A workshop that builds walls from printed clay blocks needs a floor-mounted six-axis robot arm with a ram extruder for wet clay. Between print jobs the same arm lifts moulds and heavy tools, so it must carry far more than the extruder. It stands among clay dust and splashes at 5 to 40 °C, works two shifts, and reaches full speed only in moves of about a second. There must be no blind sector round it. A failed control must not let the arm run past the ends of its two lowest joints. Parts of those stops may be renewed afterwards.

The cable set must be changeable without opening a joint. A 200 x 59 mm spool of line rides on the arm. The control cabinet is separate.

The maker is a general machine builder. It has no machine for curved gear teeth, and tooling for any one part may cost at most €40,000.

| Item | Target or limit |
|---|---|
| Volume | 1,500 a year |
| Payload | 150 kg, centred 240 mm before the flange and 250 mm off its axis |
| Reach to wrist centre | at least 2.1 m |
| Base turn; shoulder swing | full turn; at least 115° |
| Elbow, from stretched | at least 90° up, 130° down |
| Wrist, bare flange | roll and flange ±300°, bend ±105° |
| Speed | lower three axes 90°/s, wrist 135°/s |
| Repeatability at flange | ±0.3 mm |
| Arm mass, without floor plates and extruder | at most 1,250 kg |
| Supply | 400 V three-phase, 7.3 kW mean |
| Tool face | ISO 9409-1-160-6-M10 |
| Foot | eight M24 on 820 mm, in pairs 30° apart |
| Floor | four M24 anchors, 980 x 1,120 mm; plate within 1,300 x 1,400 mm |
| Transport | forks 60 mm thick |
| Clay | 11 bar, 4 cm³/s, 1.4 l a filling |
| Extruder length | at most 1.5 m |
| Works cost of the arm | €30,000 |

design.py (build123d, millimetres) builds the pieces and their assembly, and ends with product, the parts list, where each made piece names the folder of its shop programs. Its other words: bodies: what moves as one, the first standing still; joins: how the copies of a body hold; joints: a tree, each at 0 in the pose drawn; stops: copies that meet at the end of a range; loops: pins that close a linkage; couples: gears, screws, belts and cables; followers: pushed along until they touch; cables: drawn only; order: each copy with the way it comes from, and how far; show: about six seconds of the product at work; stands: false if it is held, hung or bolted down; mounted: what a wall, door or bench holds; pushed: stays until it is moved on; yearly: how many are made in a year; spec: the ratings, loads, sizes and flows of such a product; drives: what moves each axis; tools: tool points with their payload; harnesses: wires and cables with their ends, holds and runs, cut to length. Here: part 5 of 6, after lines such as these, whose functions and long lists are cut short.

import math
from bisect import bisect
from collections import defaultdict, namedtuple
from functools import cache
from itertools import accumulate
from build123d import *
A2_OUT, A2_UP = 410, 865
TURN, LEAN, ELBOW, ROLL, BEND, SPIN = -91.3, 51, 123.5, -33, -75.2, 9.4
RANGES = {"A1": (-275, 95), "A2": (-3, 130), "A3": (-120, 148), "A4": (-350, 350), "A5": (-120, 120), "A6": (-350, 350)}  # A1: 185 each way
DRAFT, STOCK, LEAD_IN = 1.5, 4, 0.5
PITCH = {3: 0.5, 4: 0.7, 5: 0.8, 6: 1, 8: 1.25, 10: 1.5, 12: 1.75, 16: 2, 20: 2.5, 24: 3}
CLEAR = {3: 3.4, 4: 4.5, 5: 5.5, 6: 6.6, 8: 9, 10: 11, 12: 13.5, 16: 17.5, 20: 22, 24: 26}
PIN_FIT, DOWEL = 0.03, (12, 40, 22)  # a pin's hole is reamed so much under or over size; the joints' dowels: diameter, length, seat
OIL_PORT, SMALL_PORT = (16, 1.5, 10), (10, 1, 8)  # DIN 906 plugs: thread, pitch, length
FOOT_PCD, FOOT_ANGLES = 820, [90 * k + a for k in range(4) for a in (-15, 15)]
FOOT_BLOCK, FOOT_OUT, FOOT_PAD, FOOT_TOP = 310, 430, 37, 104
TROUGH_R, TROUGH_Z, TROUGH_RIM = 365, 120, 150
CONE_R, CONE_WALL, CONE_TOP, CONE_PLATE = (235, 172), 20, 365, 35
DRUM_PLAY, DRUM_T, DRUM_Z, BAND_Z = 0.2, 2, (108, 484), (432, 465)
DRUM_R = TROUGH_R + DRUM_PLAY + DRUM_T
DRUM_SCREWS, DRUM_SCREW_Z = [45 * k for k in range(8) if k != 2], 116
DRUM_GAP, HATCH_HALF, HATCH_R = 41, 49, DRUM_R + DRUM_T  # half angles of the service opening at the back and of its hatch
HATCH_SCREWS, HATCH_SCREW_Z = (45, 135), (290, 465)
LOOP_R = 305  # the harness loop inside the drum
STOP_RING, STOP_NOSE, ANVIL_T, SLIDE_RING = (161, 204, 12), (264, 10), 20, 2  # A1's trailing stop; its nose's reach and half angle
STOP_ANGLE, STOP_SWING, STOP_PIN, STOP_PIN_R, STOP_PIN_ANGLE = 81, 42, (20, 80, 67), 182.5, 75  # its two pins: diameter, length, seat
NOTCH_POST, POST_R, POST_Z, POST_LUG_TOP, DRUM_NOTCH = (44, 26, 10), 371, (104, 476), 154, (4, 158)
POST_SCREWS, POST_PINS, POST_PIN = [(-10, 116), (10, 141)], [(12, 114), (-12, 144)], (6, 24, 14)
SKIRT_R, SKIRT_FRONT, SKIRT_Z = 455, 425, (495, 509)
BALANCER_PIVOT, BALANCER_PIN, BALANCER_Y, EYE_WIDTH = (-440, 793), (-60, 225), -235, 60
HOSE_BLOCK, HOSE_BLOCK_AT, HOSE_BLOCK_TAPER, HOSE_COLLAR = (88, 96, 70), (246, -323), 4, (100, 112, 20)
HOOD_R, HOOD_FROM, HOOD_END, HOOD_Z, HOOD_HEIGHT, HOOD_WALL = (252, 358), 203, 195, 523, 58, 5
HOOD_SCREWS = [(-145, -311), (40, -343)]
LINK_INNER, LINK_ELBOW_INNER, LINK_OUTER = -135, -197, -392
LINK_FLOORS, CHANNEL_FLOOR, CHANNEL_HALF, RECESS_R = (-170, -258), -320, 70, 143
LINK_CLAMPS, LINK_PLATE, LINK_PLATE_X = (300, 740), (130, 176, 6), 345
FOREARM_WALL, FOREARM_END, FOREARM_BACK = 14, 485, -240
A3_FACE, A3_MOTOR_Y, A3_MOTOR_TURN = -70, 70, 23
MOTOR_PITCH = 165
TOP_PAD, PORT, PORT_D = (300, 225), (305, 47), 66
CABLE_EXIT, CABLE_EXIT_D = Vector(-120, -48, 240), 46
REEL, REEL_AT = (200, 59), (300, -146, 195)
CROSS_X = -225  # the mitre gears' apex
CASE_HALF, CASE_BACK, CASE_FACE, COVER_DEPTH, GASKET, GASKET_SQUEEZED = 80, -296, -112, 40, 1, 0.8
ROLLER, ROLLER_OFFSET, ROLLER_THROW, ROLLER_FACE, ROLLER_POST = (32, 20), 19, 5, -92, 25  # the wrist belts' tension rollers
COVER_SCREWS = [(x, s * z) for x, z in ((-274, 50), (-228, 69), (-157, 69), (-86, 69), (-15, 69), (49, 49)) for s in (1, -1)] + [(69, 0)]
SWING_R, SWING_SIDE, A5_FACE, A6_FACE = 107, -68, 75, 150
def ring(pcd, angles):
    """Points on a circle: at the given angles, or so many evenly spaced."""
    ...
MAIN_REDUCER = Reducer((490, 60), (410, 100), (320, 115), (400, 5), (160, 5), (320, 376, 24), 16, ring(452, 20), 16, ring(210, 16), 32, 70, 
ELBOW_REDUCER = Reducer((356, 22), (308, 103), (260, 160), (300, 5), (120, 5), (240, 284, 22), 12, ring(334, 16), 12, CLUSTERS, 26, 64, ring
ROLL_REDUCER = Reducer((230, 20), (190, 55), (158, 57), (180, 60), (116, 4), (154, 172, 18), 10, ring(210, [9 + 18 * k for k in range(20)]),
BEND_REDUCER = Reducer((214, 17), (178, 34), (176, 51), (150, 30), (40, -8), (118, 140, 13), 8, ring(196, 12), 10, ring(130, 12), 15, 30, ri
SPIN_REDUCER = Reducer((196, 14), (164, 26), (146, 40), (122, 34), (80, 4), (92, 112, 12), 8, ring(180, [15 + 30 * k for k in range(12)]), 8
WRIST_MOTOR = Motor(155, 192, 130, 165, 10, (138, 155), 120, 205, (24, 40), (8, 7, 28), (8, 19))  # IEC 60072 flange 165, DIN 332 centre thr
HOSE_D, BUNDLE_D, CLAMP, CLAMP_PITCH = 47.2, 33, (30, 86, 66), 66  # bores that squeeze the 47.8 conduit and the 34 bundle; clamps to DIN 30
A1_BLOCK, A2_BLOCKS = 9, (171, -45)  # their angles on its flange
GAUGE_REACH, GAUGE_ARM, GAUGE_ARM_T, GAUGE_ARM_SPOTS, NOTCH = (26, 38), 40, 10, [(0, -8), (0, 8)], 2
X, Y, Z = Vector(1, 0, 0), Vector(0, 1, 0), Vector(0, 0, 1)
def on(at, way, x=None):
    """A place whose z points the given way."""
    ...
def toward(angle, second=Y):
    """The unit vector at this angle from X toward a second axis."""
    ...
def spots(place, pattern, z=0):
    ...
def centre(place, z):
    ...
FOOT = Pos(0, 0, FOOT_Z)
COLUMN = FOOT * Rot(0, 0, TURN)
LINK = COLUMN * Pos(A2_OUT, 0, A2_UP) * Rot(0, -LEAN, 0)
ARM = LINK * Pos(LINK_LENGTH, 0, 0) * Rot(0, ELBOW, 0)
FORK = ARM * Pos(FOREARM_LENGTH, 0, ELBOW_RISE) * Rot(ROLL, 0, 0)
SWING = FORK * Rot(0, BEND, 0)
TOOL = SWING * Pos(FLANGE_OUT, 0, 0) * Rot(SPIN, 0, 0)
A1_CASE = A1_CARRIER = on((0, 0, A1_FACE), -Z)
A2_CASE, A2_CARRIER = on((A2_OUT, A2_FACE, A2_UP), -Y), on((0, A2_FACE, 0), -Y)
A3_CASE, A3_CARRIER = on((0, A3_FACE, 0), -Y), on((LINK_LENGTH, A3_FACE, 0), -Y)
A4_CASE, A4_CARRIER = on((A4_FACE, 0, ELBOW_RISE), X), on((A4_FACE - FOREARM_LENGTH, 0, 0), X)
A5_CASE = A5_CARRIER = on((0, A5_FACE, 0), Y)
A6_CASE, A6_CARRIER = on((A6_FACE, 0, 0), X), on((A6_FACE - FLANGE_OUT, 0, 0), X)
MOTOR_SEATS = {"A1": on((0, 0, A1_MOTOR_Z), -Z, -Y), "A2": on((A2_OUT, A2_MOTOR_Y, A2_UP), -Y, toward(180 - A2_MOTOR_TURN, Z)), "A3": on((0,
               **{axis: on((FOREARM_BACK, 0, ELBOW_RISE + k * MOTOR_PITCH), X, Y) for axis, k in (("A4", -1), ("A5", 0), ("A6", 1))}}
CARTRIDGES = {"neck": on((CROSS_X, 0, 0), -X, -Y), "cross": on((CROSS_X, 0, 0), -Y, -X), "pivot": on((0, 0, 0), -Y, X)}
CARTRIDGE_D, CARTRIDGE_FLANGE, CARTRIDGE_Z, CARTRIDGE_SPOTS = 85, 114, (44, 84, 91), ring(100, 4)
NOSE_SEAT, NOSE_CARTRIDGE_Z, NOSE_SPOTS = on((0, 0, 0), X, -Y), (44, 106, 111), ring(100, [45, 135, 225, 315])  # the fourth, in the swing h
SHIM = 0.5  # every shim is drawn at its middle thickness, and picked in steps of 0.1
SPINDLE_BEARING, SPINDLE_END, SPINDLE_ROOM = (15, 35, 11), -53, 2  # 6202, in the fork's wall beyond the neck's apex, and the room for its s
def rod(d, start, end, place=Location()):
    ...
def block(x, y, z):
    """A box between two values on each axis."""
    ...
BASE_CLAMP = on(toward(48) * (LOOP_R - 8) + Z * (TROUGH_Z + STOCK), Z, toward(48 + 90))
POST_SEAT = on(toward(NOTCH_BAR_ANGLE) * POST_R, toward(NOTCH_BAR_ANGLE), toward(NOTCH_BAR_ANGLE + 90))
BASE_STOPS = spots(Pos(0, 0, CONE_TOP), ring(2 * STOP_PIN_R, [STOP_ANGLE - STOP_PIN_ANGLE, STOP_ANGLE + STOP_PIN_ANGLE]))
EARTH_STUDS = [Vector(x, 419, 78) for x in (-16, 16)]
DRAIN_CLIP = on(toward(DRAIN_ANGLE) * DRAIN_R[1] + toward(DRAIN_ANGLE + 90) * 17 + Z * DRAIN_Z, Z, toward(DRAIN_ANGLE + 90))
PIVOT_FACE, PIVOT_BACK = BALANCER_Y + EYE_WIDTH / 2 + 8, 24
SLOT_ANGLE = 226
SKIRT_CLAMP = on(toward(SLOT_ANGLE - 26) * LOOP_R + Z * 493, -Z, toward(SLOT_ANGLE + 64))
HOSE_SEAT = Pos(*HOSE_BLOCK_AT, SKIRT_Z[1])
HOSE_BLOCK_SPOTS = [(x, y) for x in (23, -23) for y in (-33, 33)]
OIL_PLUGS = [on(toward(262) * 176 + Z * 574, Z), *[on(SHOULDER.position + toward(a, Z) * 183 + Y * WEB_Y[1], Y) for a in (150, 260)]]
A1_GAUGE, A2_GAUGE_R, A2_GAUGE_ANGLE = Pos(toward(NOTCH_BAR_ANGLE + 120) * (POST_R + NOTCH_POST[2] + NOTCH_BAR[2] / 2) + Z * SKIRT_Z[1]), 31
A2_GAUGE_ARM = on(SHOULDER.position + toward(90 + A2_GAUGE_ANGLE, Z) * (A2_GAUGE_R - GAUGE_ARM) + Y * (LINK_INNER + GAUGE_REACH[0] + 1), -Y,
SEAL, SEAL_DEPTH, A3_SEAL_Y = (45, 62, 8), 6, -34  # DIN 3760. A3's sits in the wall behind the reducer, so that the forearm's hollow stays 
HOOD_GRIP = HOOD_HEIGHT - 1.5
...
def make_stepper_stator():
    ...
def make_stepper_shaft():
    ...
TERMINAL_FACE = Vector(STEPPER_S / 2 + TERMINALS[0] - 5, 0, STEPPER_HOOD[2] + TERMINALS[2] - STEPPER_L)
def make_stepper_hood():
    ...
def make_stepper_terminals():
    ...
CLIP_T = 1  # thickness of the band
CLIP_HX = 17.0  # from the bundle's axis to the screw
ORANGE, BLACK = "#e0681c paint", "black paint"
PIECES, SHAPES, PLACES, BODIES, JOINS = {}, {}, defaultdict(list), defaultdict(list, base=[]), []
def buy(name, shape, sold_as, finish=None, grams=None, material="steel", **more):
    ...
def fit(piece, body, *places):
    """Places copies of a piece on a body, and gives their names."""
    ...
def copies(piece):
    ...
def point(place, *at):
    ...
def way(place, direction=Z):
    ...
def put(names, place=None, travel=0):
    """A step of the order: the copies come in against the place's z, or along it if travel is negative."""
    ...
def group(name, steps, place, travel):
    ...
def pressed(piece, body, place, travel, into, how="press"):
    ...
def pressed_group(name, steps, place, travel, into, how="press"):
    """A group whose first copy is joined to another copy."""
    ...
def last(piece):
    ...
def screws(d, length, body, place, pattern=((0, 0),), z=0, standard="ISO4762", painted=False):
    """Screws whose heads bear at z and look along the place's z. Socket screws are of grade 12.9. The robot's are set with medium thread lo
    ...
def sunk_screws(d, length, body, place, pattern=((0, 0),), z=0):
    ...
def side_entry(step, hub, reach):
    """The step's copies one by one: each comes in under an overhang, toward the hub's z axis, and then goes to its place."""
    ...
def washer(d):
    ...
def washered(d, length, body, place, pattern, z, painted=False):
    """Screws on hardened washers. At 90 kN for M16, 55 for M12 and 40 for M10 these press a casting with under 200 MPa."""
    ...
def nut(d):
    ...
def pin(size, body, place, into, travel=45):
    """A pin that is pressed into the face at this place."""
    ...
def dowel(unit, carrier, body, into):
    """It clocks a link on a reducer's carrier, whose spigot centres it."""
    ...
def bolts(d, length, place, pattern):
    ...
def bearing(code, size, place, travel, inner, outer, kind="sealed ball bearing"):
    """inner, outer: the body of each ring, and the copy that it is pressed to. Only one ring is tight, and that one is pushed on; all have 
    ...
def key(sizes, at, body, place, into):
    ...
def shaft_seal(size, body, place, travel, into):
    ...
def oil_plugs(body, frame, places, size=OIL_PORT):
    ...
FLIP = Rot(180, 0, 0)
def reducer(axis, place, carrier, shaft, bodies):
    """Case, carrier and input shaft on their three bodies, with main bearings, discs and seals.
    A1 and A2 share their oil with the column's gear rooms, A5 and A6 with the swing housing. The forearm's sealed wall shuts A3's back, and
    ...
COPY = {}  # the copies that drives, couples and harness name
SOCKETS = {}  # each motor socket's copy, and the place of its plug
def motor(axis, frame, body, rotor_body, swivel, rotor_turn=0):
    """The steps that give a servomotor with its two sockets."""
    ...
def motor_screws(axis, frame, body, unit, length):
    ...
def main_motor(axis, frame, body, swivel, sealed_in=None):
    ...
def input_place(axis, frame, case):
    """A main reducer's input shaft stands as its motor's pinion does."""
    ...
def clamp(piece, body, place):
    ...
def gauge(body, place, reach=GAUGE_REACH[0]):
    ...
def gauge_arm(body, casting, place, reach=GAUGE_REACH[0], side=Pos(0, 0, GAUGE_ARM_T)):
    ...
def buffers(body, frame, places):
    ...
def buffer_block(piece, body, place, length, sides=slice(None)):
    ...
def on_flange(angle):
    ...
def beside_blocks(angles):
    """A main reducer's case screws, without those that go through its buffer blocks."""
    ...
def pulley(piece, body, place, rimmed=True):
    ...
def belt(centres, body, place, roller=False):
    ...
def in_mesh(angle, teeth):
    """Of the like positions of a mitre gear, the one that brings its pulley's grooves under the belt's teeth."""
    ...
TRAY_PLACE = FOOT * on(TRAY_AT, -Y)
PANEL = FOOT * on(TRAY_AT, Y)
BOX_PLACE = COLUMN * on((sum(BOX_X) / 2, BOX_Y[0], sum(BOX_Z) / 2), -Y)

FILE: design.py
def base_steps():
    wall = lambda r, angle, z: FOOT * on(toward(angle) * r + Z * z, toward(angle))
    laps = [(a, z) for a in HATCH_SCREWS for z in HATCH_SCREW_Z]
    drum = [put(fit("Drum", "base", FOOT)), *[pressed("Clinch nut", "base", wall(DRUM_R - DRUM_T, *at) * FLIP, 20, "Drum-1") for at in laps],
            pressed("Drum band", "base", FOOT, 80, "Drum-1", "weld"), pressed("Loop liner", "base", FOOT, 340, "Drum-1", "glue")]  # MIG stitch welds
    lug = FOOT * POST_SEAT
    post = [put(fit("Notch post", "base", lug)), pressed("Notch bar", "base", lug * Pos(0, SKIRT_Z[1] - GAUGE_REACH[0] - 1, NOTCH_POST[2]), 20, "Notch post-1", "weld")]
    mastering = [*group("notch post", post, lug, 30), screws(8, 25, "base", lug, POST_SCREWS, NOTCH_POST[2])]
    for spot in POST_PINS:
        mastering.append(pin(POST_PIN, "base", lug * Pos(*spot), "Base-1"))
        JOINS.append([mastering[-1]["put"][0], "Notch post-1", "press"])
    hatch = [put(fit("Connector box", "base", TRAY_PLACE)), *[pressed("Clinch nut", "base", TRAY_PLACE * Pos(*p, DRUM_T), 20, "Connector box-1") for p in TRAY_SPOTS],
             {**pressed("Drum hatch", "base", FOOT * Rot(0, 0, 180), 1, "Connector box-1", "weld"), "from": [0, -1, 0], "travel": 100}]
    a1 = COLUMN * A1_CASE
    column = [put(fit("Column", "column", COLUMN)),
              put(reducer("A1", a1, FOOT * A1_CARRIER, input_place("A1", COLUMN, A1_CASE), ("column", "base", "A1 rotor")), a1, 60),
              screws(16, 85, "column", a1, beside_blocks([A1_BLOCK]), MAIN_REDUCER.flange[1]), *buffer_block("A1 buffer block", "column", a1 * on_flange(A1_BLOCK), 140),
              *clamp("Loop clamp", "column", COLUMN * SKIRT_CLAMP), pressed("Slot lining", "column", COLUMN, 50, "Column-1", "glue")]
    nose, clip = FOOT * Pos(0, 0, CONE_TOP + SLIDE_RING) * Rot(0, 0, STOP_ANGLE), FOOT * DRAIN_CLIP * Pos(-CLIP_HX, 0)
    JOINS.append(["Hose clip liner-1", "Drain hose-1", "clamp"])
    stop = [put(fit("Stop ring", "stop ring", nose)), *[pressed("Stop anvil", "stop ring", nose * Pos(0, 0, z), travel, "Stop ring-1", "weld") for z, travel in ((STOP_RING[2], 10), (-ANVIL_T, -10))]]
    pedestal = [put(fit("Base", "base", FOOT)), put(fit("Earth stud", "base", *[FOOT * on(p, Y) for p in EARTH_STUDS]), PANEL, 20), *clamp("Loop clamp", "base", FOOT * BASE_CLAMP),
                *[pin(STOP_PIN, "base", FOOT * Pos(p), "Base-1") for p in BASE_STOPS], dowel(MAIN_REDUCER, FOOT * A1_CARRIER, "base", "Base-1"), put(fit("Slide ring", "base", FOOT * Pos(0, 0, CONE_TOP)), FOOT, 30),
                *group("stop ring", stop, FOOT, 50), *group("drum", drum, FOOT, 400), *mastering,
                *[screws(6, 16, "base", wall(DRUM_R, a, DRUM_SCREW_Z), standard="ISO7380") for a in DRUM_SCREWS if a not in HATCH_SCREWS],
                *group("column", column, FOOT, 300), screws(16, 60, "base", FOOT * FLIP, MAIN_REDUCER.out_spots, CONE_PLATE - CONE_TOP), {"put": fit("Drain hose", "base", FOOT), "in_place": "threaded"},
                put([*fit("Hose clip", "base", clip), *fit("Hose clip liner", "base", clip)], PANEL, 120), screws(6, 10, "base", FOOT * DRAIN_CLIP, z=2 * CLIP_T + 0.2), *group("hatch", hatch, PANEL, 200),
                *[screws(6, 16, "base", wall(HATCH_R, a, DRUM_SCREW_Z), standard="ISO7380") for a in HATCH_SCREWS], *[screws(5, 6, "base", wall(HATCH_R, *at), standard="ISO7380") for at in laps]]
    return [put(fit("Floor plate", "base", Pos())), put(fit("Base plate", "base", *BASE_PLATES), Pos(), 50),
            *bolts(20, 50, FOOT, [(p.X, p.Y) for p in FLOOR_PLATE_CUTS[0].points]), *group("pedestal", pedestal, FOOT, 100),
            *[each for step in bolts(24, 65, FOOT * Pos(0, 0, FOOT_PAD), ring(FOOT_PCD, FOOT_ANGLES)) for each in side_entry(step, FOOT, 400)], *main_motor("A1", COLUMN, "column", 0, "Column-1")]


def column_fitting_steps():
    entry = BOX_PLACE * ENTRY_SEAT
    box = [put(fit("Resolver box", "column", BOX_PLACE)), put(fit("Cable entry", "column", entry), entry, 20), screws(5, 25, "column", entry, ENTRY_SPOTS, ENTRY[2])]
    board = BOX_PLACE * Pos(BOARD_X, 0, BOARD_Z)
    return [*group("resolver box", box, BOX_PLACE, 200), screws(6, 16, "column", BOX_PLACE, BOX_SPOTS, BOX_WALL - 1),
            put(fit("Resolver board", "column", board), board, 80), screws(3, 8, "column", board, BOARD_SPOTS, BOARD[2]),
            gauge("column", COLUMN * A1_GAUGE), *gauge_arm("column", "Column-1", COLUMN * A2_GAUGE_ARM, side=FLIP), *oil_plugs("column", COLUMN, OIL_PLUGS)]


# ---------------------------------------------------------------- shoulder
PIVOT = COLUMN * on((BALANCER_PIVOT[0], PIVOT_FACE, BALANCER_PIVOT[1]), -Y)
CRANK = LINK * on((BALANCER_PIN[0], PIVOT_FACE, BALANCER_PIN[1]), -Y)
PULL = (CRANK.position - PIVOT.position).normalized()


def balancer_length(lean):
    return ((Pos(A2_OUT, 0, A2_UP) * Rot(0, -lean, 0) * Pos(BALANCER_PIN[0], 0, BALANCER_PIN[1])).position - Vector(BALANCER_PIVOT[0], 0, BALANCER_PIVOT[1])).length


def shoulder_steps():
    a2, out = COLUMN * A2_CASE, LINK * on((0, 0, 0), -Y)
    recess, behind = LINK * on((BALANCER_PIN[0], LINK_INNER - PIN_RECESS, BALANCER_PIN[1]), Y), COLUMN * on((BALANCER_PIVOT[0], PIVOT_BACK + PIN_WASHER_T, BALANCER_PIVOT[1]), Y)
    link = [put(fit("Link arm", "link", LINK)), *buffer_block("Link stop", "link", LINK * LINK_STOP, 50), dowel(MAIN_REDUCER, LINK * A2_CARRIER, "link", "Link arm-1"), dowel(ELBOW_REDUCER, LINK * A3_CARRIER, "link", "Link arm-1"),
            pressed("Balancer pin", "link", CRANK, 70, "Link arm-1"), put(fit("Pin washer", "link", recess), recess, 20), sunk_screws(16, 45, "link", recess, z=PIN_WASHER_T)]
    barrel, eye = (on(point(stud, 0, 0, PIVOT_FACE - BALANCER_Y), way(stud), PULL) for stud in (PIVOT, CRANK))
    part = lambda name, shape, finish, kg, **more: buy("Balancer " + name, shape, "hydropneumatic counterbalancer, gas spring pulling 13 to 19 kN, stroke 280", finish, 1000 * kg, **more)
    balancer = [put([*fit(part("barrel", make_balancer_barrel, BLACK, 28), "barrel", barrel), *fit(part("gauge", make_balancer_gauge, "stainless steel", 0.5), "barrel", barrel),
                     *fit(part("rod", make_balancer_rod, "chrome", 6.5), "rod", eye), *fit(part("boot", make_balancer_boot, "black rubber", 0.6, material="rubber"), "rod", eye),
                     *fit(part("eye", make_balancer_eye, ORANGE, 2.4), "rod", eye)]),
                *[bearing("SL045008", EYE_BEARING, stud * Pos(0, 0, EYE_BEARING_Z), 60, (body, None), outer, "sealed roller bearing")
                  for stud, body, outer in ((PIVOT, "column", ("barrel", "Balancer barrel-1")), (CRANK, "link", ("rod", "Balancer eye-1")))]]
    return [put(reducer("A2", a2, LINK * A2_CARRIER, input_place("A2", COLUMN, A2_CASE), ("column", "link", "A2 rotor")), a2, 200),
            screws(16, 85, "column", a2, beside_blocks(A2_BLOCKS), MAIN_REDUCER.flange[1]), *oil_plugs("link", LINK * A2_CARRIER, [CARRIER_PORT]),
            *[step for k, angle in enumerate(A2_BLOCKS) for step in buffer_block("A2 buffer block", "column", a2 * on_flange(angle), 120, slice(k, k + 1))],
            *group("link arm", link, out, 200), *washered(16, 65, "link", out, MAIN_REDUCER.out_spots, -LINK_FLOORS[0]),
            *main_motor("A2", COLUMN, "column", 90, "Column-1"), pressed("Balancer pin", "column", PIVOT, 70, "Column-1"), put(fit("Pin washer", "column", behind * FLIP), behind, 20), screws(16, 220, "column", behind),
            *group("counterbalancer", balancer, PIVOT, 120),
            *[step for stud, body in ((PIVOT, "column"), (CRANK, "link")) for step in (put(fit("Eye cap", body, stud), stud, 40), screws(12, 25, body, stud, z=EYE_END + 9))]]


# ---------------------------------------------------------------- forearm
LINE = ARM * SHAFT_LINE
NECK = FORK * CARTRIDGES["neck"]
LINE_TURN = {name: in_mesh(90 + ROLL, gear.teeth) for name, gear in (("A5", SMALL_MITRE), ("A6", LARGE_MITRE))}
BELT_PLANES = {"A6": -223, "A4": -200}  # where the two driven pulleys start


def shaft_line_steps():
    """The three concentric shafts with their pulleys and bearings, nested on the bench."""
    inner, middle = (LINE * Rot(0, 0, LINE_TURN[axis]) for axis in ("A5", "A6"))
    near, far = middle * Pos(0, 0, BELT_PLANES["A6"]), LINE * Pos(0, 0, BELT_PLANES["A4"])
    keyed = lambda piece, shaft, body, place, hub, *more: pressed_group(piece, [put(fit(piece, body, place)), key(shaft.key, shaft.key_at, body, place, piece + "-1"), *more], LINE, 60, hub)
    a4 = [*pulley("A4 pulley", "A4 shaft", far), put(fit("Line retainer", "arm", LINE), LINE, 80), bearing("61909", SHAFT_BEARING, LINE * Pos(0, 0, SHAFT_BEARING_X), 20, ("A4 shaft", "A4 pulley-1"), ("arm", None)),
          *keyed("A4 tube", A4_TUBE, "A4 shaft", LINE, "A4 pulley-1")]
    a6 = [*pulley("A6 pulley", "A6 shaft", near), bearing("61809", HUB_BEARING, far * Pos(0, 0, 4), 60, ("A6 shaft", "A6 pulley-1"), ("A4 shaft", None)),
          *keyed("A6 tube", A6_TUBE, "A6 shaft", middle, "A6 pulley-1", *[pressed("Steady bush", "A6 shaft", middle * mouth * Pos(0, 0, -STEADY_DEPTH), STEADY_DEPTH + 5, "A6 tube-1") for mouth in STEADY_MOUTHS]),
          put(fit("Wave spring", "A6 shaft", near * Pos(0, 0, SPRING_ROOM[0])), LINE, -25)]
    a5 = [put(fit("Motor sleeve", "A5 shaft", inner * Pos(0, 0, FOREARM_BACK))), bearing("61907", SLEEVE_BEARING, near * Pos(0, 0, 3), 60, ("A5 shaft", "Motor sleeve-1"), ("A6 shaft", None)),
          *keyed("A5 shaft", A5_SHAFT, "A5 shaft", inner, "Motor sleeve-1")]
    return [*a4, *group("A6 line", a6, LINE, -960), *group("A5 line", a5, LINE, -1000)]


def forearm_steps():
    a3 = ARM * A3_CASE
    steps = [put(fit("Forearm", "arm", ARM)), {"put": fit("Cable eye", "arm", ARM * Pos(CABLE_EYE)), "path": [way(ARM, -Z * 112), way(ARM, X * 400)]}, *buffers("arm", ARM, ELBOW_BUFFERS),
             pin(DOWEL, "arm", LINE * Pos(*ROOT_DOWEL[0], ROOT_START), "Forearm-1"), shaft_seal(SEAL, "arm", ARM * on(Y * A3_SEAL_Y, -Y), 50, "Forearm-1"),
             put(reducer("A3", a3, LINK * A3_CARRIER, input_place("A3", ARM, A3_CASE), ("arm", "link", "A3 rotor")), a3, 120),
             screws(12, 40, "arm", a3, ELBOW_REDUCER.case_spots, ELBOW_REDUCER.flange[1], painted=True), *oil_plugs("arm", a3, CASE_PORTS["A3"], SMALL_PORT)]
    return [*group("forearm", steps, a3, -200), *washered(12, 55, "link", LINK * A3_CARRIER, ELBOW_REDUCER.out_spots, A3_FACE - LINK_FLOORS[1], painted=True),
            *gauge_arm("link", "Link arm-1", LINK * A3_GAUGE_ARM), *main_motor("A3", ARM, "arm", 90)]


def wrist_drive_steps():
    """The two belts are hung slack on the shaft line's rimmed pulleys before the middle motor shuts them in."""
    return [*group("shaft line", shaft_line_steps(), LINE, -1050), screws(6, 16, "arm", LINE * FLIP, RETAINER_SPOTS, -RETAINER_X[0]),
            *[belt(MOTOR_PITCH, "arm", LINE * Rot(0, 0, turn) * Pos(0, 0, BELT_PLANES[axis] + 3)) for axis, turn in (("A4", 180), ("A6", 0))],
            *group("A5 motor", motor("A5", ARM, "arm", "A5 shaft", 10, LINE_TURN["A5"] + 90), ARM * MOTOR_SEATS["A5"], -100), motor_screws("A5", ARM, "arm", WRIST_MOTOR, 30),
            put(fit("Wrist root", "arm", LINE), LINE, 300), *washered(10, 45, "arm", LINE, ROOT_SPOTS, ROOT_START + ROOT_FLANGE)]


def belt_motor_steps():
    """By now the middle motor and the wrist carry both ends of the shaft line. Each outer motor's open pulley slides into its belt, and the motor is drawn outward."""
    steps = []
    for axis in ("A4", "A6"):
        seat, rotor = ARM * MOTOR_SEATS[axis], axis + " rotor"
        start = seat * Pos(0, 0, BELT_PLANES[axis] - FOREARM_BACK)
        unit = [*motor(axis, ARM, "arm", rotor, 10), put(fit(axis + " motor pulley", rotor, start if axis == "A6" else start * Pos(0, 0, PULLEY_Z[2]) * FLIP), seat, 50),
                screws(WRIST_MOTOR.centre[0], 20, rotor, seat, z=WRIST_MOTOR.shaft[1] + PULLEY_WEB)]
        steps += [*group(axis + " motor", unit, seat, -100), *washered(MOTOR_SCREWS[axis], 35, "arm", seat * FLIP, MOTOR_SPOTS, MOTOR_FLANGE_T)]
    return [*steps, *[pressed("Window plug", "arm", ARM * place, 20, "Forearm-1") for place in BELT_WINDOWS]]


# ---------------------------------------------------------------- wrist
def shim(bore, outside, body, place, travel):
    piece = buy(f"Shim {bore}x{outside}", lambda: sleeve(bore + 0.1, outside - 0.1, 0, SHIM), f"steel shim washer {bore} x {outside} x {SHIM}", "steel", 6.1e-3 * (outside ** 2 - bore ** 2) * SHIM)
    return put(fit(piece, body, place), place, travel)


def gear_bearing(name, seat, gears, body, housing, holder):
    """The steps that set a large mitre gear, with what is nested in it, in its cartridge. A tube from behind backs the inner ring as the gear is pressed in."""
    at, gear = lambda z: seat * Pos(0, 0, z), gears[0]["put"][0]
    return [bearing("3207", MITRE_BEARING, at(MITRE_BEARING_Z[0]), -50, (body, gear), (housing, None), "double-row angular-contact bearing"),
            shim(60, MITRE_BEARING[1], housing, at(BORE_CLIP_Z), -15), pressed("Bore circlip", housing, at(BORE_CLIP_Z) * FLIP, 15, holder, "snap"), *group(name + " gears", gears, seat, -100),
            shim(MITRE_BEARING[0], 45, body, at(MITRE_BEARING_Z[1]), 40), pressed("Shaft circlip", body, at(HUB_CLIP_Z), 40, gear, "snap")]


def cartridge(name, large, small, turns):
    """A bearing cartridge with its mitre gears, and for the two side ones shaft and pulleys. large, small: the bodies of the hollow and of the inner drive."""
    seat = FORK * CARTRIDGES[name]
    outer, inner = (seat * Rot(0, 0, turn) for turn in turns)
    at = lambda z: seat * Pos(0, 0, z)
    gear, = fit("Large mitre gear" if name == "neck" else "Quill mitre gear", large, outer)
    gears, first = [put([gear]), shaft_seal(PIVOT_SEAL if name == "pivot" else NEST_SEAL, large, at(NEST_SEAL_END) * FLIP, 30, gear)], []
    if name != "pivot":
        piece, travel = ("Small mitre gear", 35) if name == "neck" else ("Cross shaft", 115)
        pinion = [put(fit(piece, small, inner)), bearing("61905", NEST_BEARING, at(LARGE_MITRE.front), travel, (small, last(piece)), (large, None), "ball bearing")]
        if name == "neck":
            pinion += [pressed("Gear spindle", small, inner, -30, last("Small mitre gear")), bearing("6202", SPINDLE_BEARING, at(SPINDLE_END), -20, (small, "Gear spindle-1"), ("fork", None), "ball bearing")]
            first += [put(fit("Spindle spring", "fork", at(SPINDLE_END - SPINDLE_ROOM)), seat, 200)]
        gears += [shim(36, NEST_BEARING[1], large, at(NEST_END - SHIM), -20), *group(name + " small gear", pinion, seat, -travel - 5)]  # this shim sets the small gear's distance from the apex
    steps = [put(fit("Bearing cartridge", "fork", seat)), {**pressed("Cartridge O-ring", "fork", at(sum(CARTRIDGE_GROOVE[1:3]) / 2), 0, last("Bearing cartridge")), "in_place": "opened"},
             *gear_bearing(name, seat, gears, large, "fork", last("Bearing cartridge")), shaft_seal(MITRE_SEAL, "fork", at(MITRE_SEAL_Z) * FLIP, -30, last("Bearing cartridge"))]
    if name != "neck":
        piece = "Cross shaft" if name == "cross" else "Pivot shaft"
        wheel = outer * Pos(0, 0, QUILL_PULLEY_Z) * FLIP
        steps += [key(QUILL_KEY, QUILL_KEY_AT, large, outer, gear), *pressed_group(name + " quill pulley", pulley("Quill pulley", large, wheel, name == "cross"), seat, 50, gear)]
        if name == "pivot":
            steps += group(piece, [put(fit(piece, small, inner)), pressed("Small circlip", small, inner * Pos(0, 0, SHORT_CLIP_GROOVE.start), 40, piece + "-1", "snap")], seat, 200)
        steps += [bearing("6002", QUILL_BEARING, wheel, -40, (small, None), (large, last("Quill pulley"))), key(SHAFT_KEY, SHAFT_KEY_AT, small, inner, piece + "-1"),
                  *pressed_group(name + " shaft pulley", pulley("Shaft pulley", small, inner * Pos(0, 0, SHAFT_PULLEY_Z) * FLIP, name == "cross"), seat, 40, piece + "-1")]  # the press backs the shaft's tip
    return [*first, put(fit("Cartridge shim", "fork", at(SHIM_FACE)), seat, 50), *group(name + " cartridge", steps, seat, 200), screws(6, 16, "fork", seat, CARTRIDGE_SPOTS, CARTRIDGE_Z[2])]


def wrist_belt(axis, end, turn, post):
    """A belt under the side cover. It is hung on the rimmed pulley and slid onto the open one with 10 of slack, which its eccentric roller takes up."""
    middle = lambda y: FORK * on((CROSS_X / 2, y, 0), -Y) * Rot(0, 0, turn)
    seat, sold_as = middle(ROLLER_FACE) * Pos(0, ROLLER_OFFSET, post), "eccentric belt tension roller {} x {}, on ball bearings".format(*ROLLER)
    steps = [belt(-CROSS_X, "fork", middle(PULLEY_Z[1] - 1 - end) * Pos(CROSS_X / 2, 0), True)]
    if post:
        steps += [put(fit(buy("Roller post", lambda: sleeve(CLEAR[6], 20, 0, post), f"steel spacer 6.6 x 20 x {post}", "zinc steel", 55), "fork", seat * Pos(ROLLER_THROW, 0, -post)), seat, 60)]
    roller = fit(buy("Roller hub", make_roller_hub, sold_as, "zinc steel", 60), "fork", seat) + fit(buy("Roller rim", make_roller_rim, sold_as, "ground steel", 55), axis + " roller", seat)
    return [*steps, put(roller, seat, 60), screws(6, 30 + post, "fork", seat, [(ROLLER_THROW, 0)], ROLLER[1] + 1, "ISO7380")]

def wrist_steps():
    a4, a5, a6 = ARM * A4_CASE, SWING * A5_CASE, SWING * A6_CASE
    nose, cover, face = SWING * NOSE_SEAT, FORK * on((0, CASE_FACE, 0), -Y), TOOL * ALONG
    half = lambda gear: 180 / gear.teeth
    spin = [put(fit("Nose cartridge", "swing", nose)), *gear_bearing("nose", nose, [put(fit("Large mitre gear", "A6 input", nose))], "A6 input", "swing", "Nose cartridge-1")]
    side = SWING * SWING_SEAT * FLIP
    swing = [put(fit("Swing housing", "swing", SWING)), shaft_seal(SWING_SEAL, "swing", SWING * SWING_SEAT * Pos(0, 0, SWING_BEARING[2] + 0.5), -40, "Swing housing-1"),
             bearing("61817", SWING_BEARING, SWING * SWING_SEAT, -30, ("fork", None), ("swing", "Swing housing-1")), *oil_plugs("swing", SWING, SWING_PORTS),  # its inner ring floats on the cartridge
             put(fit("Bearing clamp", "swing", side), side, 20), sunk_screws(4, 12, "swing", side, BEARING_CLAMP_SPOTS, BEARING_CLAMP_T),
             put(fit("Cartridge shim", "swing", nose * Pos(0, 0, NOSE_FACE) * Rot(0, 0, 45)), nose, 60), *group("nose cartridge", spin, nose, 150), screws(6, 16, "swing", nose, NOSE_SPOTS, NOSE_CARTRIDGE_Z[2], "ISO7380"),
             put(reducer("A6", a6, TOOL * A6_CARRIER, nose * Pos(0, 0, A6_FACE), ("swing", "tool", "A6 input")), a6, 150),  # its splined stub floats in the gear, and takes torque only
             screws(8, 30, "swing", a6, SPIN_REDUCER.case_spots, SPIN_REDUCER.flange[1], painted=True),
             put(reducer("A5", a5, FORK * A5_CARRIER, FORK * A5_CARRIER, ("swing", "fork", "A5 input")), a5, 60), screws(8, 35, "swing", a5, BEND_REDUCER.case_spots, BEND_REDUCER.flange[1], painted=True)]
    wrist = [put(fit("Wrist fork", "fork", FORK)), *oil_plugs("fork", FORK, FORK_PORTS), *oil_plugs("fork", FORK, FORK_POINTS, SMALL_PORT), *buffers("fork", FORK, WRIST_BUFFERS),
             *cartridge("neck", "A6 shaft", "A5 shaft", [90 + ROLL - LINE_TURN[axis] for axis in ("A6", "A5")]),
             *cartridge("cross", "A6 cross", "A5 cross", [in_mesh(half(gear), gear.teeth) for gear in (LARGE_MITRE, SMALL_MITRE)]),
             *group("swing housing", swing, FORK * ALONG, 260), pressed("Centring plug", "fork", FORK * on((0, 0, 0), Y), 50, "Wrist fork-1"),
             pressed("Pull dowel", "fork", FORK * A5_CARRIER * Pos(*BEND_REDUCER.dowel[0], BEND_REDUCER.nose[1] + DOWEL[2]) * FLIP, -60, "Wrist fork-1"),
             *washered(10, 30, "fork", FORK * A5_CARRIER, BEND_REDUCER.out_spots, CHEEK_SEAT),
             *cartridge("pivot", "A6 pivot", "A5 input", [in_mesh(half(LARGE_MITRE) - BEND, LARGE_MITRE.teeth), 0]),
             *wrist_belt("A6", QUILL_PULLEY_Z, 0, 0), *wrist_belt("A5", SHAFT_PULLEY_Z, 180, ROLLER_POST),
             put(fit("Cover gasket", "fork", cover), cover, 50), put(fit("Wrist cover", "fork", cover * Pos(0, 0, GASKET_SQUEEZED)), cover, 50), screws(6, 30, "fork", cover, COVER_SCREWS, GASKET_SQUEEZED + COVER_GRIP),
             put(reducer("A4", a4, FORK * A4_CARRIER, a4, ("arm", "fork", "A4 shaft")), a4, -40), *oil_plugs("arm", a4, CASE_PORTS["A4"], SMALL_PORT),
             screws(8, 140, "fork", FORK * A4_CARRIER * FLIP, ROLL_REDUCER.out_spots, ROLL_REDUCER.pilot[1]), *gauge_arm("fork", "Wrist fork-1", FORK * A5_GAUGE_ARM),
             put(fit("Tool flange", "tool", face), face, 30), screws(8, 20, "tool", face, SPIN_REDUCER.out_spots, -10), *gauge_arm("swing", "Swing housing-1", SWING * A6_GAUGE_ARM, GAUGE_REACH[1])]
    return [*group("wrist", wrist, a4, 230), *side_entry({**screws(10, 40, "arm", a4, ROLL_REDUCER.case_spots, ROLL_REDUCER.flange[1], painted=True), "travel": 41}, a4, 150), *gauge_arm("fork", "Wrist fork-1", FORK * A4_GAUGE_ARM)]


# ---------------------------------------------------------------- what carries and closes the harness
PORTS = [ARM * GLAND_SEAT, ARM * on((PORT[0], 120, PORT[1]), Y)]
REEL_PLACE = ARM * on(REEL_AT, -Y)
MOTOR_SOCKET, DATA_SOCKET = PANEL * Pos(*MOTOR_SOCKET_AT, PLATE_T), PANEL * Pos(*DATA_SOCKET_AT, PLATE_T)


def harness_steps():
    panel_steps = [put(fit("Connector plate", "base", PANEL)), put(fit("Motor socket", "base", MOTOR_SOCKET), MOTOR_SOCKET, 40), screws(4, 10, "base", MOTOR_SOCKET, SOCKET_SPOTS, 4),
                   put(fit("Data socket", "base", DATA_SOCKET), DATA_SOCKET, 30), *[put(fit("Plate stud", "base", PANEL * place), PANEL * place, 15) for place in PLATE_STUDS]]
    return [*[step for seat in LINK_CLAMP_SEATS for step in clamp("Conduit clamp", "link", LINK * seat)],
            put(fit("Conduit gland", "arm", PORTS[0]), PORTS[0], 30), screws(4, 14, "arm", PORTS[0], GLAND_SPOTS, 6),
            *group("connector plate", panel_steps, PANEL, 60), put(fit("Toothed washer", "base", *[PANEL * Pos(*p, PLATE_T) for p in TRAY_SPOTS]), PANEL, 10), screws(5, 12, "base", PANEL, TRAY_SPOTS, PLATE_T + WASHER[5][2]),
            pressed("Cable bush", "arm", ARM * Pos(CABLE_EXIT), 100, "Forearm-1"), put(fit(nut(6), "arm", ARM * Pos(CABLE_HOOK)), ARM, 20), put(fit("Cable hook", "arm", ARM * Pos(CABLE_HOOK)), ARM, 20)]


def dressing_steps():
    socket, data = MOTOR_SOCKET, DATA_SOCKET
    steps = [pressed("Port plug", "arm", PORTS[1], 30, "Forearm-1")]
    for name, (_, body, place) in SOCKETS.items():
        steps.append(put(fit("Round plug", body, place), place, 14))
        COPY[name] = last("Round plug")
    COPY["last plug"] = last("Round plug")
    rim, hood, hose = BOX_PLACE * Pos(0, 0, BOX[2]), COLUMN * Pos(0, 0, HOOD_Z), COLUMN * HOSE_SEAT
    lid, guard = rim * Pos(0, 0, WASHER[5][2]), LINK * on((LINK_PLATE_X, LINK_OUTER - 1, 0), -Y)
    bracket, axle = ARM * on((TOP_PAD[0], 0, TOP_PAD[1] + BRACKET_T), -Z, -Y), REEL_PLACE * Pos(0, 0, -0.5)
    reel, spacer = "plastic spool 200 x 59 with green line", REEL[1] + 1
    guide = bracket * Pos(BRACKET_BEND + spacer + 4 * BRACKET_T, 0) * Rot(0, 0, 180)
    eyes = guide * GUIDE_PLATE_SEAT
    spool = [put(fit("Guide arm", "guide", guide)), put(fit("Perforated plate", "guide", eyes), eyes, 20), screws(6, 8, "guide", eyes, GUIDE_SPOTS, GUIDE_PLATE_T, "ISO7380"),
             screws(8, 80, "guide", axle, z=spacer + BRACKET_T), put(fit(buy("Reel spacer", lambda: sleeve(8.4, 12, 0, spacer), f"steel spacer 8.4 x 12 x {spacer}", "zinc steel", 27), "guide", axle), axle, -90),
             put([*fit(buy("Reel", make_reel, reel, "black plastic", 230, "PS"), "reel", REEL_PLACE),
                  *fit(buy("Reel winding", lambda: sleeve(90, 132, 4, REEL[1] - 4), reel, "#3f7d55 plastic", 350, "PVC"), "reel", REEL_PLACE)], axle, -90)]
    return [*steps, put(fit("Motor plug", "base", socket * Pos(0, 0, 28)), socket, 40), put(fit("Round plug", "base", data * Pos(0, 0, 8)), data, 20),
            put(fit("Lid gasket", "column", rim), lid, 40), put(fit(washer(5), "column", *[rim * Pos(*p) for p in LID_SPOTS]), lid, 40), put(fit("Box lid", "column", lid), lid, 40), screws(5, 16, "column", lid, LID_SPOTS, PLATE_T),
            put(fit("Air unit", "column", lid * Pos(0, 0, PLATE_T)), lid, 40), screws(5, 10, "column", lid, AIR_SPOTS, PLATE_T + 5),
            {"put": fit("Cable cover", "column", hood), "path": [way(COLUMN, Z * 60), way(COLUMN, toward(-67) * 300)]}, screws(6, 70, "column", hood, HOOD_SCREWS, HOOD_GRIP),
            {"put": fit("Conduit block", "column", hose), "path": [way(COLUMN, Z * 16), way(COLUMN, X * 110)]},
            *[{"put": fit("Conduit collar", "column", half), "path": [way(half, Z * 5), way(half, X * 35)]} for half in (hose * Pos(0, 0, HOSE_BLOCK[2]) * Rot(0, 0, turn) for turn in (0, 180))],
            screws(6, 100, "column", hose, HOSE_BLOCK_SPOTS, HOSE_BLOCK[2] + HOSE_COLLAR[2]),
            put(fit("Link plate", "link", guard), guard, 30), screws(10, 25, "link", guard, [(p.X - LINK_PLATE_X, p.Z) for p in LINK_PLATE_SCREWS], LINK_PLATE[2]),
            put(fit("Conduit holder", "link", guard * Pos(0, 0, LINK_PLATE[2])), guard, 30), screws(6, 12, "link", guard, HOLDER_SPOTS, LINK_PLATE[2] + 6),
            put(fit("Reel bracket", "guide", bracket), ARM, 80), screws(10, 25, "arm", ARM, [(p.X, p.Y) for p in REEL_SCREWS], TOP_PAD[1] + BRACKET_T),
            *group("spool", spool, axle, 40), put(fit(nut(8), "guide", axle * FLIP * Pos(0, 0, BRACKET_T)), axle, -15)]


# ---------------------------------------------------------------- extruder
RAM = TOOL * Pos(RAM_X, 0, 0)


def extruder_steps():
    face, back, worm = TOOL * ALONG, TOOL * on((ADAPTER_T, 0, 0), -X), RAM * WORM
    jack, stepper = "worm gearbox 30:1 with travelling lead screw Tr16x4 and square guide block, 5 kN", "NEMA stepper motor 23, 56 x 76, D shaft 8, 1.9 N m, with terminal hood"
    holes = lambda place, pattern, d, depth: [thread(False, d, PITCH[d], a, b) for a, b in zip(spots(place, pattern), spots(place, pattern, depth))]
    buy("Jack housing", make_jack_housing, jack, "aluminium", 1100, "aluminium", threads=holes(WORM, STEPPER_SPOTS, 5, 8) + holes(JACK_BACK, JACK_SPOTS, 6, 12) + holes(Pos(0, 0, JACK_Z[0]), CAP_SPOTS, 5, 10)
        + [thread(False, 3, PITCH[3], centre(place, GUIDE / 2), centre(place, 8.1)) for place in GUARD_SCREWS])
    buy("Jack worm", lambda: joined([rod(20, 2.2, 63.8)], [rod(8, 2, 24) - block((-4, 4), (3.5, 5), (7, 25))]), jack, "steel", 160)
    buy("Jack wheel", lambda: sleeve(16.1, 59.8, WORM_AT[2] - 10, WORM_AT[2] + 10), jack, "bronze", 420, "bronze")
    buy("Jack screw", make_jack_screw, jack, "steel", 900, threads=[thread(False, 6, 1, (0, 0, 27), (0, 0, 42))])
    buy("Stepper caps", make_stepper_caps, stepper, BLACK, 105.8, "die-cast aluminium")
    buy("Stepper stator", make_stepper_stator, stepper, BLACK, 934.8, "laminated steel")
    buy("Stepper shaft", make_stepper_shaft, stepper, "ground steel", 9.4, "stainless steel 303")
    buy("Stepper hood", make_stepper_hood, stepper, "black plastic", 18, "PA6")
    buy("Stepper terminals", make_stepper_terminals, stepper, "#3f7d55 plastic", 7, "PA6")
    buy("Band clamp", make_band_clamp, "worm-drive band clamp 76 with a welded M6 boss", "stainless steel", 45, threads=[thread(False, 6, 1, (RAIL_FACE, 0, 0), (RAIL_FACE + 8, 0, 0))])
    buy("Guard plug", lambda: joined([plate(panel(26, 26, 2), -12), plate(panel(30, 30, 2), 4)]), "ribbed plug for square tube 30 x 2", "grey plastic", 6, "HDPE")
    buy("O-ring", lambda: make_o_ring(54.5, 5.3), "ORING 54.5x5.3")
    buy("Cap screw", make_cap_screw, "slotted shoulder screw DIN 923 M6 x 6, stainless steel A2", "stainless steel", 7, "stainless steel", threads=[thread(True, 6, 1, (0, 0, 0), (0, 0, -CAP_SCREW[2]))])
    buy("Bonded seal", lambda: sleeve(6.7, 11, 0, 1), "bonded seal M6, 6.7 x 11 x 1, nitrile, 400 bar", "stainless steel", 0.4, "stainless steel")
    buy("Dowel", lambda: round_piece(stepped(0, [(10, 20)])), "ISO2338 10x20")
    radial = lambda z: [put(fit("Cap screw", "tool", place), place, 20) for place in (RAM * on_rim(CLAY_MOUTH - 0.4, a, z) for a in CAP_ANGLES)]
    o_ring = lambda body, groove, into: {**pressed("O-ring", body, RAM * Pos(0, 0, sum(groove[1:3]) / 2), 0, into), "in_place": "opened"}
    ram = [put([*fit("Jack housing", "tool", RAM), *fit("Jack worm", "worm", worm), *fit("Jack wheel", "worm wheel", RAM), *fit("Jack screw", "ram", RAM)]),
           put([*[fit("Stepper " + name, "tool", worm)[0] for name in ("caps", "stator", "hood", "terminals")], *fit("Stepper shaft", "worm", worm)], worm, -40), screws(5, 12, "tool", worm * FLIP, STEPPER_SPOTS, 5),
           put(fit("Top cap", "tool", RAM), RAM, -80), screws(5, 40, "tool", RAM * FLIP, CAP_SPOTS, -53),
           put(fit("Piston", "ram", RAM), RAM, -30), put(fit("Bonded seal", "ram", RAM * FLIP * Pos(0, 0, -17)), RAM, -20),
           put(fit(buy("Piston screw", lambda: make_screw("ISO4762", 6, 20), "ISO4762 M6x20", "stainless steel"), "ram", RAM * FLIP * Pos(0, 0, -16)), RAM, -30), o_ring("ram", PISTON_GROOVE, "Piston-1"),
           put(fit("Clay tube", "tool", RAM), RAM, -80), *radial(CAP_SCREWS_Z[1]),
           *[pressed("Band clamp", "tool", RAM * Pos(0, 0, z), CLAY_TUBE_Z[0] - z - 20, "Clay tube-1", "clamp") for z in BAND_CLAMPS],
           *group("end cap", [put(fit("End cap", "tool", RAM)), o_ring("tool", CAP_GROOVE, "End cap-1")], RAM, -50), *radial(CAP_SCREWS_Z[0]), put(fit("Nozzle", "tool", RAM), RAM, -30),
           put(fit("Screw guard", "tool", RAM * Rot(0, 0, GUARD_TURN)), RAM, 560), *[screws(3, 6, "tool", RAM * place, z=GUARD[0] / 2) for place in GUARD_SCREWS],
           pressed("Guard plug", "tool", RAM * Pos(0, 0, GUARD_TOP) * Rot(0, 0, GUARD_TURN), 20, "Screw guard-1")]
    return [pressed("Dowel", "tool", face * Pos(*FLANGE_DOWEL[0], -10), 25, "Tool flange-1"), put(fit("Extruder adapter", "tool", face), face, 30), screws(10, 30, "tool", face, ADAPTER_SPOTS, ADAPTER_T),
            put(fit("Extruder rail", "tool", TOOL * Pos(ADAPTER_T, 0, 0)), face, 30), screws(6, 16, "tool", face, RAIL_SPOTS, ADAPTER_T + RAIL[2]), *group("ram", ram, face, 60),
            screws(6, 16, "tool", back * Pos(WORM_AT[2], 0), JACK_SPOTS), screws(6, 12, "tool", back, [(z, 0) for z in BAND_CLAMPS])]


ORDER = base_steps() + column_fitting_steps() + shoulder_steps() + forearm_steps() + wrist_drive_steps() + wrist_steps() + belt_motor_steps() + harness_steps() + dressing_steps() + extruder_steps()


# ================================================================ wiring
# The cabinet, which holds the fuses, the six inverters, the brake outputs and the stop circuit that cuts them, is left out.
# 400 V three-phase from each inverter, 12 A (30 A peak) to A1 to A3 and 6.5 A (17 A peak) to A4 to A6: motor socket, one screened cable to each motor.
# 24 V, 1 A from the cabinet's brake outputs: two more cores of each of these cables.
# 24 V, 0.4 A and the RS-422 link: data socket to the resolver board, which has a 500 mA fuse and makes its own 5 V and 3.3 V.
# Each motor's resolver and temperature sensor: one cable of twisted pairs to its socket on the resolver board.
# 36 V, 0.9 A from the extruder's own chopper driver: its trailing cable to the stepper. On this third of its rated current the ram stalls at 5 kN, and the driver, which senses a stall, stops.
# Earth: 16 mm2 from the cabinet to the base, on from a second stud to the connector plate and the motor socket's frame, and a core of each motor cable to that motor's case and its casting.
# The robot's set is made and tested on the bench, with all its plugs. Conduit, fitting, bush, clamps and entry frame all open, and the staggered plugs pass the cast openings one by one.
# Nothing grips it inside the forearm. A cord draws it from the port through the eye to the exit, and an old set draws the cord in again, so it is changed with all drives in place.
POWER_CORES = [("U", "black"), ("V", "brown"), ("PE", "green-yellow"), ("brake +", "red"), ("brake -", "blue"), ("W", "grey")]  # M23 5 + PE: the third contact leads, and is bonded to the shell
# The corrugated conduit ends in the link's upper clamp: A3's arch reverses its bend, which would crack it. Over the elbow the eight cables lie loose in a soft, wrinkling sleeve of coated fabric,
# and bend on no less than 7.5 times the thickest one's diameter. The rubber stars that spread and grip them inside clamp and fitting are left out
CONDUIT, ELBOW_SLEEVE = "conduit 36", "sleeve 47"
LOOP_Z, LOOP_TURN = (TROUGH_Z + STOCK + CLAMP[2] / 2, SKIRT_CLAMP.position.Z - CLAMP[2] / 2), -55  # the loop's two levels, and where it turns as drawn


def passing(place, at, along, **more):
    return {"at": point(place, *at), "along": way(place, Vector(along).normalized()), **more}


def plugged(name, pins):
    socket, _, place = SOCKETS[name]
    return {"on": socket, "drawn": COPY[name], "by": f"M23 {pins}", "at": point(place, 0, 0, PLUG_LENGTH), "out": way(place), "row": way(place, X), "after": COPY["last plug"], "keyed": "by its branch's length and a marker sleeve"}


def led(place, *points):
    return [point(place, *p) for p in points]


def drum_loop():
    low, high = LOOP_Z
    bend = math.degrees((high - low) / 2 / LOOP_R)
    path = [*[(a, low) for a in range(25, LOOP_TURN, -20)], *[(LOOP_TURN - bend * math.sin(t), (low + high) / 2 - (high - low) / 2 * math.cos(t)) for t in (math.pi * k / 6 for k in range(7))],
            *[(a, high) for a in range(LOOP_TURN + 20, 90, 20)]]
    return led(FOOT, *[toward(a) * LOOP_R + Z * z for a, z in path])


def sleeved(*via, cover="sleeve", **more):
    return {"via": list(via), "cover": cover, **more}


CLAMPS = {"skirt": ("Loop clamp", 1), "base": ("Loop clamp", 2), "link low": ("Conduit clamp", 1), "link high": ("Conduit clamp", 2)}
ROBOT_HARNESS = {
    "name": "Robot", "after": "Cable hook-1",
    "ends": {"motors": {"on": "Motor socket-1", "by": "heavy-duty 36", "at": point(PANEL, *MOTOR_SOCKET_AT, PLATE_T - 20), "out": way(PANEL, -Z), "row": way(PANEL, X), "amps": 16},
             "link": {"on": "Data socket-1", "by": "solder", "at": point(PANEL, *DATA_SOCKET_AT, -12), "out": way(PANEL, -Z), "row": way(PANEL, X), "pitch": 2},
             **{axis + kind: plugged(axis + kind, pins) for axis in RANGES for kind, pins in (("power", 6), ("resolver", 12))},
             **{port + " board": {"board": "Resolver board-1", "ref": f"J{k}", "keyed": "each behind its own grommet"} for k, port in enumerate(BOARD_PORTS, 1)}},
    "holds": {**{name: passing(PLACES[piece][k - 1], (0, 0, CLAMP[2] / 2), X, by=f"{piece}-{k}") for name, (piece, k) in CLAMPS.items()},
              **{port + " gland": passing(BOX_PLACE, p + X * ENTRY[2] / 2, X, by="Cable entry-1") for port, p in zip(BOARD_PORTS, GLANDS)},
              "block": passing(COLUMN * HOSE_SEAT, (0, 0, HOSE_BLOCK[2] + HOSE_COLLAR[2] / 2), Z, by="Conduit collar-1", after="Conduit collar-2"), "port": passing(PORTS[0], (0, 0, 27), Z, by="Conduit gland-1"),
              "exit": passing(ARM, CABLE_EXIT - Z * 10, Z, by="Cable bush-1"), "hook": passing(ARM, CABLE_HOOK + Vector(-18.5, 28, HOOK_RISE), Y, tie="Cable hook-1"),
              "inlet": passing(FOOT, (70, 310, 215), (0.7, -0.5, -0.45)), "deck": passing(COLUMN, (-30, -298, 548), X), "fan": passing(COLUMN, (-155, -165, 592), (-0.25, 0.85, 0.45)),
              "slope": passing(COLUMN, (62, -192, 592), (0.1, 0.75, 0.65)), "well": passing(COLUMN, (105, 150, 690), Y), "ridge": passing(ARM, (-125, 87, 284), (-0.2, 0.6, -0.8), body="arm"), "flank": passing(ARM, (-168, 112, 150), -Z, body="arm")},
    "runs": [sleeved("motors", 185, "inlet", cover="ties"), ["link", 245, "inlet"], sleeved("inlet", 170, "base", 1905, *drum_loop(), "skirt", 370, *led(COLUMN, toward(SLOT_ANGLE) * LOOP_R + Z * 505), "deck"),
             sleeved("deck", 210, *led(COLUMN, (-110, -255, 555)), "fan"), *[["fan", length, port + " gland", 58, port + " board"] for port, length in zip(BOARD_PORTS, (180, 185, 185, 190, 195, 205, 215))],
             sleeved("deck", 170, *led(COLUMN, (40, -262, 550)), "slope"), ["slope", 135, "A1power"], ["slope", 190, "A1resolver"],
             sleeved("slope", 390, *led(COLUMN, (105, -90, 660), (105, 60, 688)), "well"), ["well", 295, "A2power"], ["well", 300, "A2resolver"],
             sleeved("deck", 315, *led(COLUMN, (110, -318, 536), (205, -323, 528)), "block"),
             sleeved("block", 630, "link low", LINK_CLAMPS[1] - LINK_CLAMPS[0] + 1, "link high", cover=CONDUIT),
             sleeved("link high", 710, *led(LINK, (860, -368, 0), (990, -390, -60), (1020, -385, -190), (930, -310, -275)), "port", cover=ELBOW_SLEEVE),
             sleeved("port", 600, *led(ARM, (275, -55, 85), CABLE_EYE - Z * (EYE_DROP + 10), (0, 0, 135), (-75, -10, 140), (-115, -32, 180)), "exit", 134, "hook", 86, "ridge", 150, "flank"),
             *[[start, length, axis + kind] for start, axis, lengths in (("ridge", "A6", (200, 225)), ("ridge", "A3", (335, 345)), ("flank", "A5", (190, 200)), ("flank", "A4", (355, 345)))
               for kind, length in zip(("power", "resolver"), lengths)]],
    "cables": [*[{"kind": f"6x{size} screened robot cable", "from": "motors", "to": axis + "power",
                  "cores": [[name if name == "PE" else f"{axis} {name}", str(6 * k + pin), str(pin), colour, (amps, amps, 0, 1, 1, amps)[pin - 1]] for pin, (name, colour) in enumerate(POWER_CORES, 1)]}
                 for k, (axis, (size, amps)) in enumerate(zip(RANGES, [(2.5, 12)] * 3 + [(1.5, 6.5)] * 3))],
               *[{"kind": "8x0.22 screened robot cable, twisted pairs", "d": 6.6, "from": axis + " board", "to": axis + "resolver",
                  "cores": [[name.format(axis), str(pin), str(pin), colour, 0.05] for pin, (name, colour) in enumerate(RESOLVER_CORES, 1)]} for axis in RANGES],
               {"kind": "6x0.22 screened robot cable, twisted pairs", "d": 6, "from": "link", "to": "data board",
                "cores": [[name, str(pin), str(pin), colour, 0.4 if pin < 3 else 0.03] for pin, (name, colour) in enumerate(DATA_CORES, 1)]}]}


def floor_cable(name, plug, cable, lengths, points):
    """A ready-made cable from the connector plate, over the floor toward the cabinet."""
    *fall, edge, end = points
    return {"name": name, "ends": {"robot": plug, "cabinet": {"by": "open", "at": end, "out": list(toward(150))}},
            "holds": {"plate": passing(Pos(), edge, toward(-30), by="tape", on="Floor plate-1")},
            "runs": [["robot", lengths[0], *fall, "plate", lengths[1], "cabinet"]], "cables": [{**cable, "from": "robot", "to": "cabinet"}]}


def plate_lug(number, out):
    stud = PANEL * PLATE_STUDS[number - 1]
    return {"on": f"Plate stud-{number}", "by": "ring M8", "at": point(stud, 0, 0, 6), "out": way(PANEL, out), "row": way(stud)}


LEAD_END, LEAD_WAY = (26, 112, 22), Vector(0, 0.6, -0.8)

HARNESSES = [
    ROBOT_HARNESS,
    floor_cable("Motor cable", {"on": "Motor socket-1", "drawn": "Motor plug-1", "by": "heavy-duty 36", "at": point(MOTOR_SOCKET, 80, 0, 70), "out": way(MOTOR_SOCKET, X), "amps": 16},
                {"kind": "ready-made motor cable", "d": 26, "amps": 12}, (650, 450), [[220, 570, 270], [290, 560, 130], [420, 500, 45], [520, 445, 33.5], [900, 215, 14]]),
    floor_cable("Data cable", {"on": "Data socket-1", "drawn": last("Round plug"), "by": "M23 12", "at": point(DATA_SOCKET, 0, 0, 8 + PLUG_LENGTH), "out": way(DATA_SOCKET)},
                {"kind": "ready-made screened data cable", "d": 9, "amps": 0.4}, (740, 455), [[120, 660, 330], [240, 630, 110], [430, 535, 32], [530, 475, 25], [915, 241, 6]]),
    {"name": "Earth",
     "ends": {"robot": {"on": "Earth stud-1", "by": "ring M8", "at": point(FOOT, EARTH_STUDS[0] + Y * 6), "out": list(-X), "row": list(Y)}, "cabinet": {"by": "open", "at": [-150, 800, 4], "out": list(-Y)}},
     "runs": [["robot", 455, [-110, 470, 95], [-145, 620, 28], "cabinet"]], "wires": [["PE", "cabinet.1", "robot.1", "16 mm2 green-yellow"]]},
    {"name": "Plate earth",
     "ends": {"base": {"on": "Earth stud-2", "by": "ring M8", "at": point(FOOT, EARTH_STUDS[1] + Y * 6), "out": list(X), "row": list(Y)}, "plate": plate_lug(1, Y)},
     "runs": [["base", 255, [95, 470, 150], "plate"]], "wires": [["PE", "base.1", "plate.1", "10 mm2 green-yellow"]]},
    {"name": "Socket earth", "after": "Plate stud-2",
     "ends": {"frame": {"on": "Motor socket-1", "by": "screw", "at": point(MOTOR_SOCKET, -54, 0, -14), "out": way(PANEL, -X)}, "plate": plate_lug(2, Vector(-0.5, 0.87))},
     "runs": [["frame", 80, "plate"]], "wires": [["PE", "plate.1", "frame.1", "6 mm2 green-yellow"]]},
    {"name": "Extruder",
     "ends": {"stepper": {"on": "Stepper terminals-1", "by": "screw", "at": point(RAM * WORM, TERMINAL_FACE), "out": way(RAM * WORM), "row": way(RAM * WORM, Y), "pitch": TERMINAL_PITCH},
              "driver": {"by": "open", "body": "tool", "at": point(TOOL, *LEAD_END), "out": way(TOOL, -LEAD_WAY)}},
     "holds": {"jack": passing(RAM, (25, 10, JACK_Z[1] + 3.2), Y, by="tape", on="Jack housing-1"), "rail": passing(TOOL, (30, RAIL[0] / 2 + 3.2, 110), -Z, by="tape", on="Extruder rail-1")},
     "runs": [["stepper", 90, *led(RAM, (42, -36, 172)), "jack", 135, *led(TOOL, (70, 58, 168)), "rail", 110, "driver"]],
     "cables": [{"kind": "4x0.5 grey cable", "from": "driver", "to": "stepper",
                 "cores": [[name, str(pin), str(pin), colour, 0.9] for pin, (name, colour) in enumerate((("A+", "black"), ("A-", "green"), ("B+", "red"), ("B-", "blue")), 1)]}]}]
# Beyond the tool the extruder's lead hangs free and trails over the floor.
CABLES = [{"d": 5.7, "finish": "grey plastic", "through": [["tool", point(TOOL, *LEAD_END), way(TOOL, LEAD_WAY)], ["base", [1070, -790, 3], [0.5, 0.87, 0]]]}]


if __name__ == "__main__":
    assembly = Compound(children=[
        *copies("Drum"),  # Drum
        *copies("Clinch nut"),  # Clinch nut
        *copies("Drum band"),  # Drum band
        *copies("Loop liner"),  # Loop liner
        *copies("Notch post"),  # Notch post
        *copies("Notch bar"),  # Notch bar
        *copies("Screw M8x25"),  # Screw M8x25
        *copies("Pin 6x24"),  # Pin 6x24
        *copies("Connector box"),  # Connector box
        *copies("Drum hatch"),  # Drum hatch
        *copies("Column"),  # Column
        *copies("Main reducer case"),  # Main reducer case
        *copies("Main reducer main bearing"),  # Main reducer main bearing
        *copies("Main reducer seal"),  # Main reducer seal
        *copies("Main reducer O-ring"),  # Main reducer O-ring
        *copies("Main reducer carrier"),  # Main reducer carrier
        *copies("Main reducer disc"),  # Main reducer disc
        *copies("Main reducer input"),  # Main reducer input
        *copies("Screw M16x85"),  # Screw M16x85
        *copies("A1 buffer block"),  # A1 buffer block
        *copies("Pin 20x45"),  # Pin 20x45
        *copies("Buffer"),  # Buffer
        *copies("Screw M16x140"),  # Screw M16x140
        *copies("Loop clamp"),  # Loop clamp
        *copies("Screw M6x80"),  # Screw M6x80
        *copies("Slot lining"),  # Slot lining
        *copies("Stop ring"),  # Stop ring
        *copies("Stop anvil"),  # Stop anvil
        *copies("Base"),  # Base
        *copies("Earth stud"),  # Earth stud
        *copies("Pin 20x80"),  # Pin 20x80
        *copies("Pin 12x40"),  # Pin 12x40
        *copies("Slide ring"),  # Slide ring
        *copies("Button screw M6x16"),  # Button screw M6x16
        *copies("Screw M16x60"),  # Screw M16x60
        *copies("Drain hose"),  # Drain hose
        *copies("Hose clip"),  # Hose clip
        *copies("Hose clip liner"),  # Hose clip liner
        *copies("Screw M6x10"),  # Screw M6x10
        *copies("Button screw M5x6"),  # Button screw M5x6
        *copies("Floor plate"),  # Floor plate
        *copies("Base plate"),  # Base plate
        *copies("Washer M20"),  # Washer M20
        *copies("Bolt M20x50"),  # Bolt M20x50
        *copies("Washer M24"),  # Washer M24
        *copies("Bolt M24x65"),  # Bolt M24x65
        *copies("Main motor case"),  # Main motor case
        *copies("Main motor rotor"),  # Main motor rotor
        *copies("Main motor stator"),  # Main motor stator
        *copies("Main motor brake"),  # Main motor brake
        *copies("Main motor resolver"),  # Main motor resolver
        *copies("Shoulder motor case"),  # Shoulder motor case
        *copies("Shoulder motor rotor"),  # Shoulder motor rotor
        *copies("Shoulder motor stator"),  # Shoulder motor stator
        *copies("Shoulder motor brake"),  # Shoulder motor brake
        *copies("Shoulder motor resolver"),  # Shoulder motor resolver
        *copies("Angled socket"),  # Angled socket
        *copies("Motor pinion"),  # Motor pinion
        *copies("Pinion seal"),  # Pinion seal
        *copies("Screw M12x140"),  # Screw M12x140
        *copies("Shaft seal 45x62"),  # Shaft seal 45x62
        *copies("Screw M12x30"),  # Screw M12x30
        *copies("Resolver box"),  # Resolver box
        *copies("Cable entry"),  # Cable entry
        *copies("Screw M5x25"),  # Screw M5x25
        *copies("Screw M6x16"),  # Screw M6x16
        *copies("Resolver board"),  # Resolver board
        *copies("Screw M3x8"),  # Screw M3x8
        *copies("Conduit block"),  # Conduit block
        *copies("Conduit collar"),  # Conduit collar
        *copies("Screw M6x100"),  # Screw M6x100
        *copies("Gauge cartridge 26"),  # Gauge cartridge 26
        *copies("Gauge arm"),  # Gauge arm
        *copies("Pin 4x16"),  # Pin 4x16
        *copies("Diamond pin 4x16"),  # Diamond pin 4x16
        *copies("Diamond pin 12x40"),  # Diamond pin 12x40
        *copies("Screw M6x20"),  # Screw M6x20
        *copies("Screw plug M16"),  # Screw plug M16
        *copies("Link arm"),  # Link arm
        *copies("Link stop"),  # Link stop
        *copies("Screw M16x50"),  # Screw M16x50
        *copies("Balancer pin"),  # Balancer pin
        *copies("Pin washer"),  # Pin washer
        *copies("Countersunk screw M16x45"),  # Countersunk screw M16x45
        *copies("Balancer barrel"),  # Balancer barrel
        *copies("Balancer gauge"),  # Balancer gauge
        *copies("Balancer rod"),  # Balancer rod
        *copies("Balancer boot"),  # Balancer boot
        *copies("Balancer eye"),  # Balancer eye
        *copies("Bearing SL045008 inner"),  # Bearing SL045008 inner
        *copies("Bearing SL045008 outer"),  # Bearing SL045008 outer
        *copies("A2 buffer block"),  # A2 buffer block
        *copies("Screw M16x120"),  # Screw M16x120
        *copies("Washer M16"),  # Washer M16
        *copies("Screw M16x65"),  # Screw M16x65
        *copies("Screw M16x220"),  # Screw M16x220
        *copies("Eye cap"),  # Eye cap
        *copies("Screw M12x25"),  # Screw M12x25
        *copies("Forearm"),  # Forearm
        *copies("Cable eye"),  # Cable eye
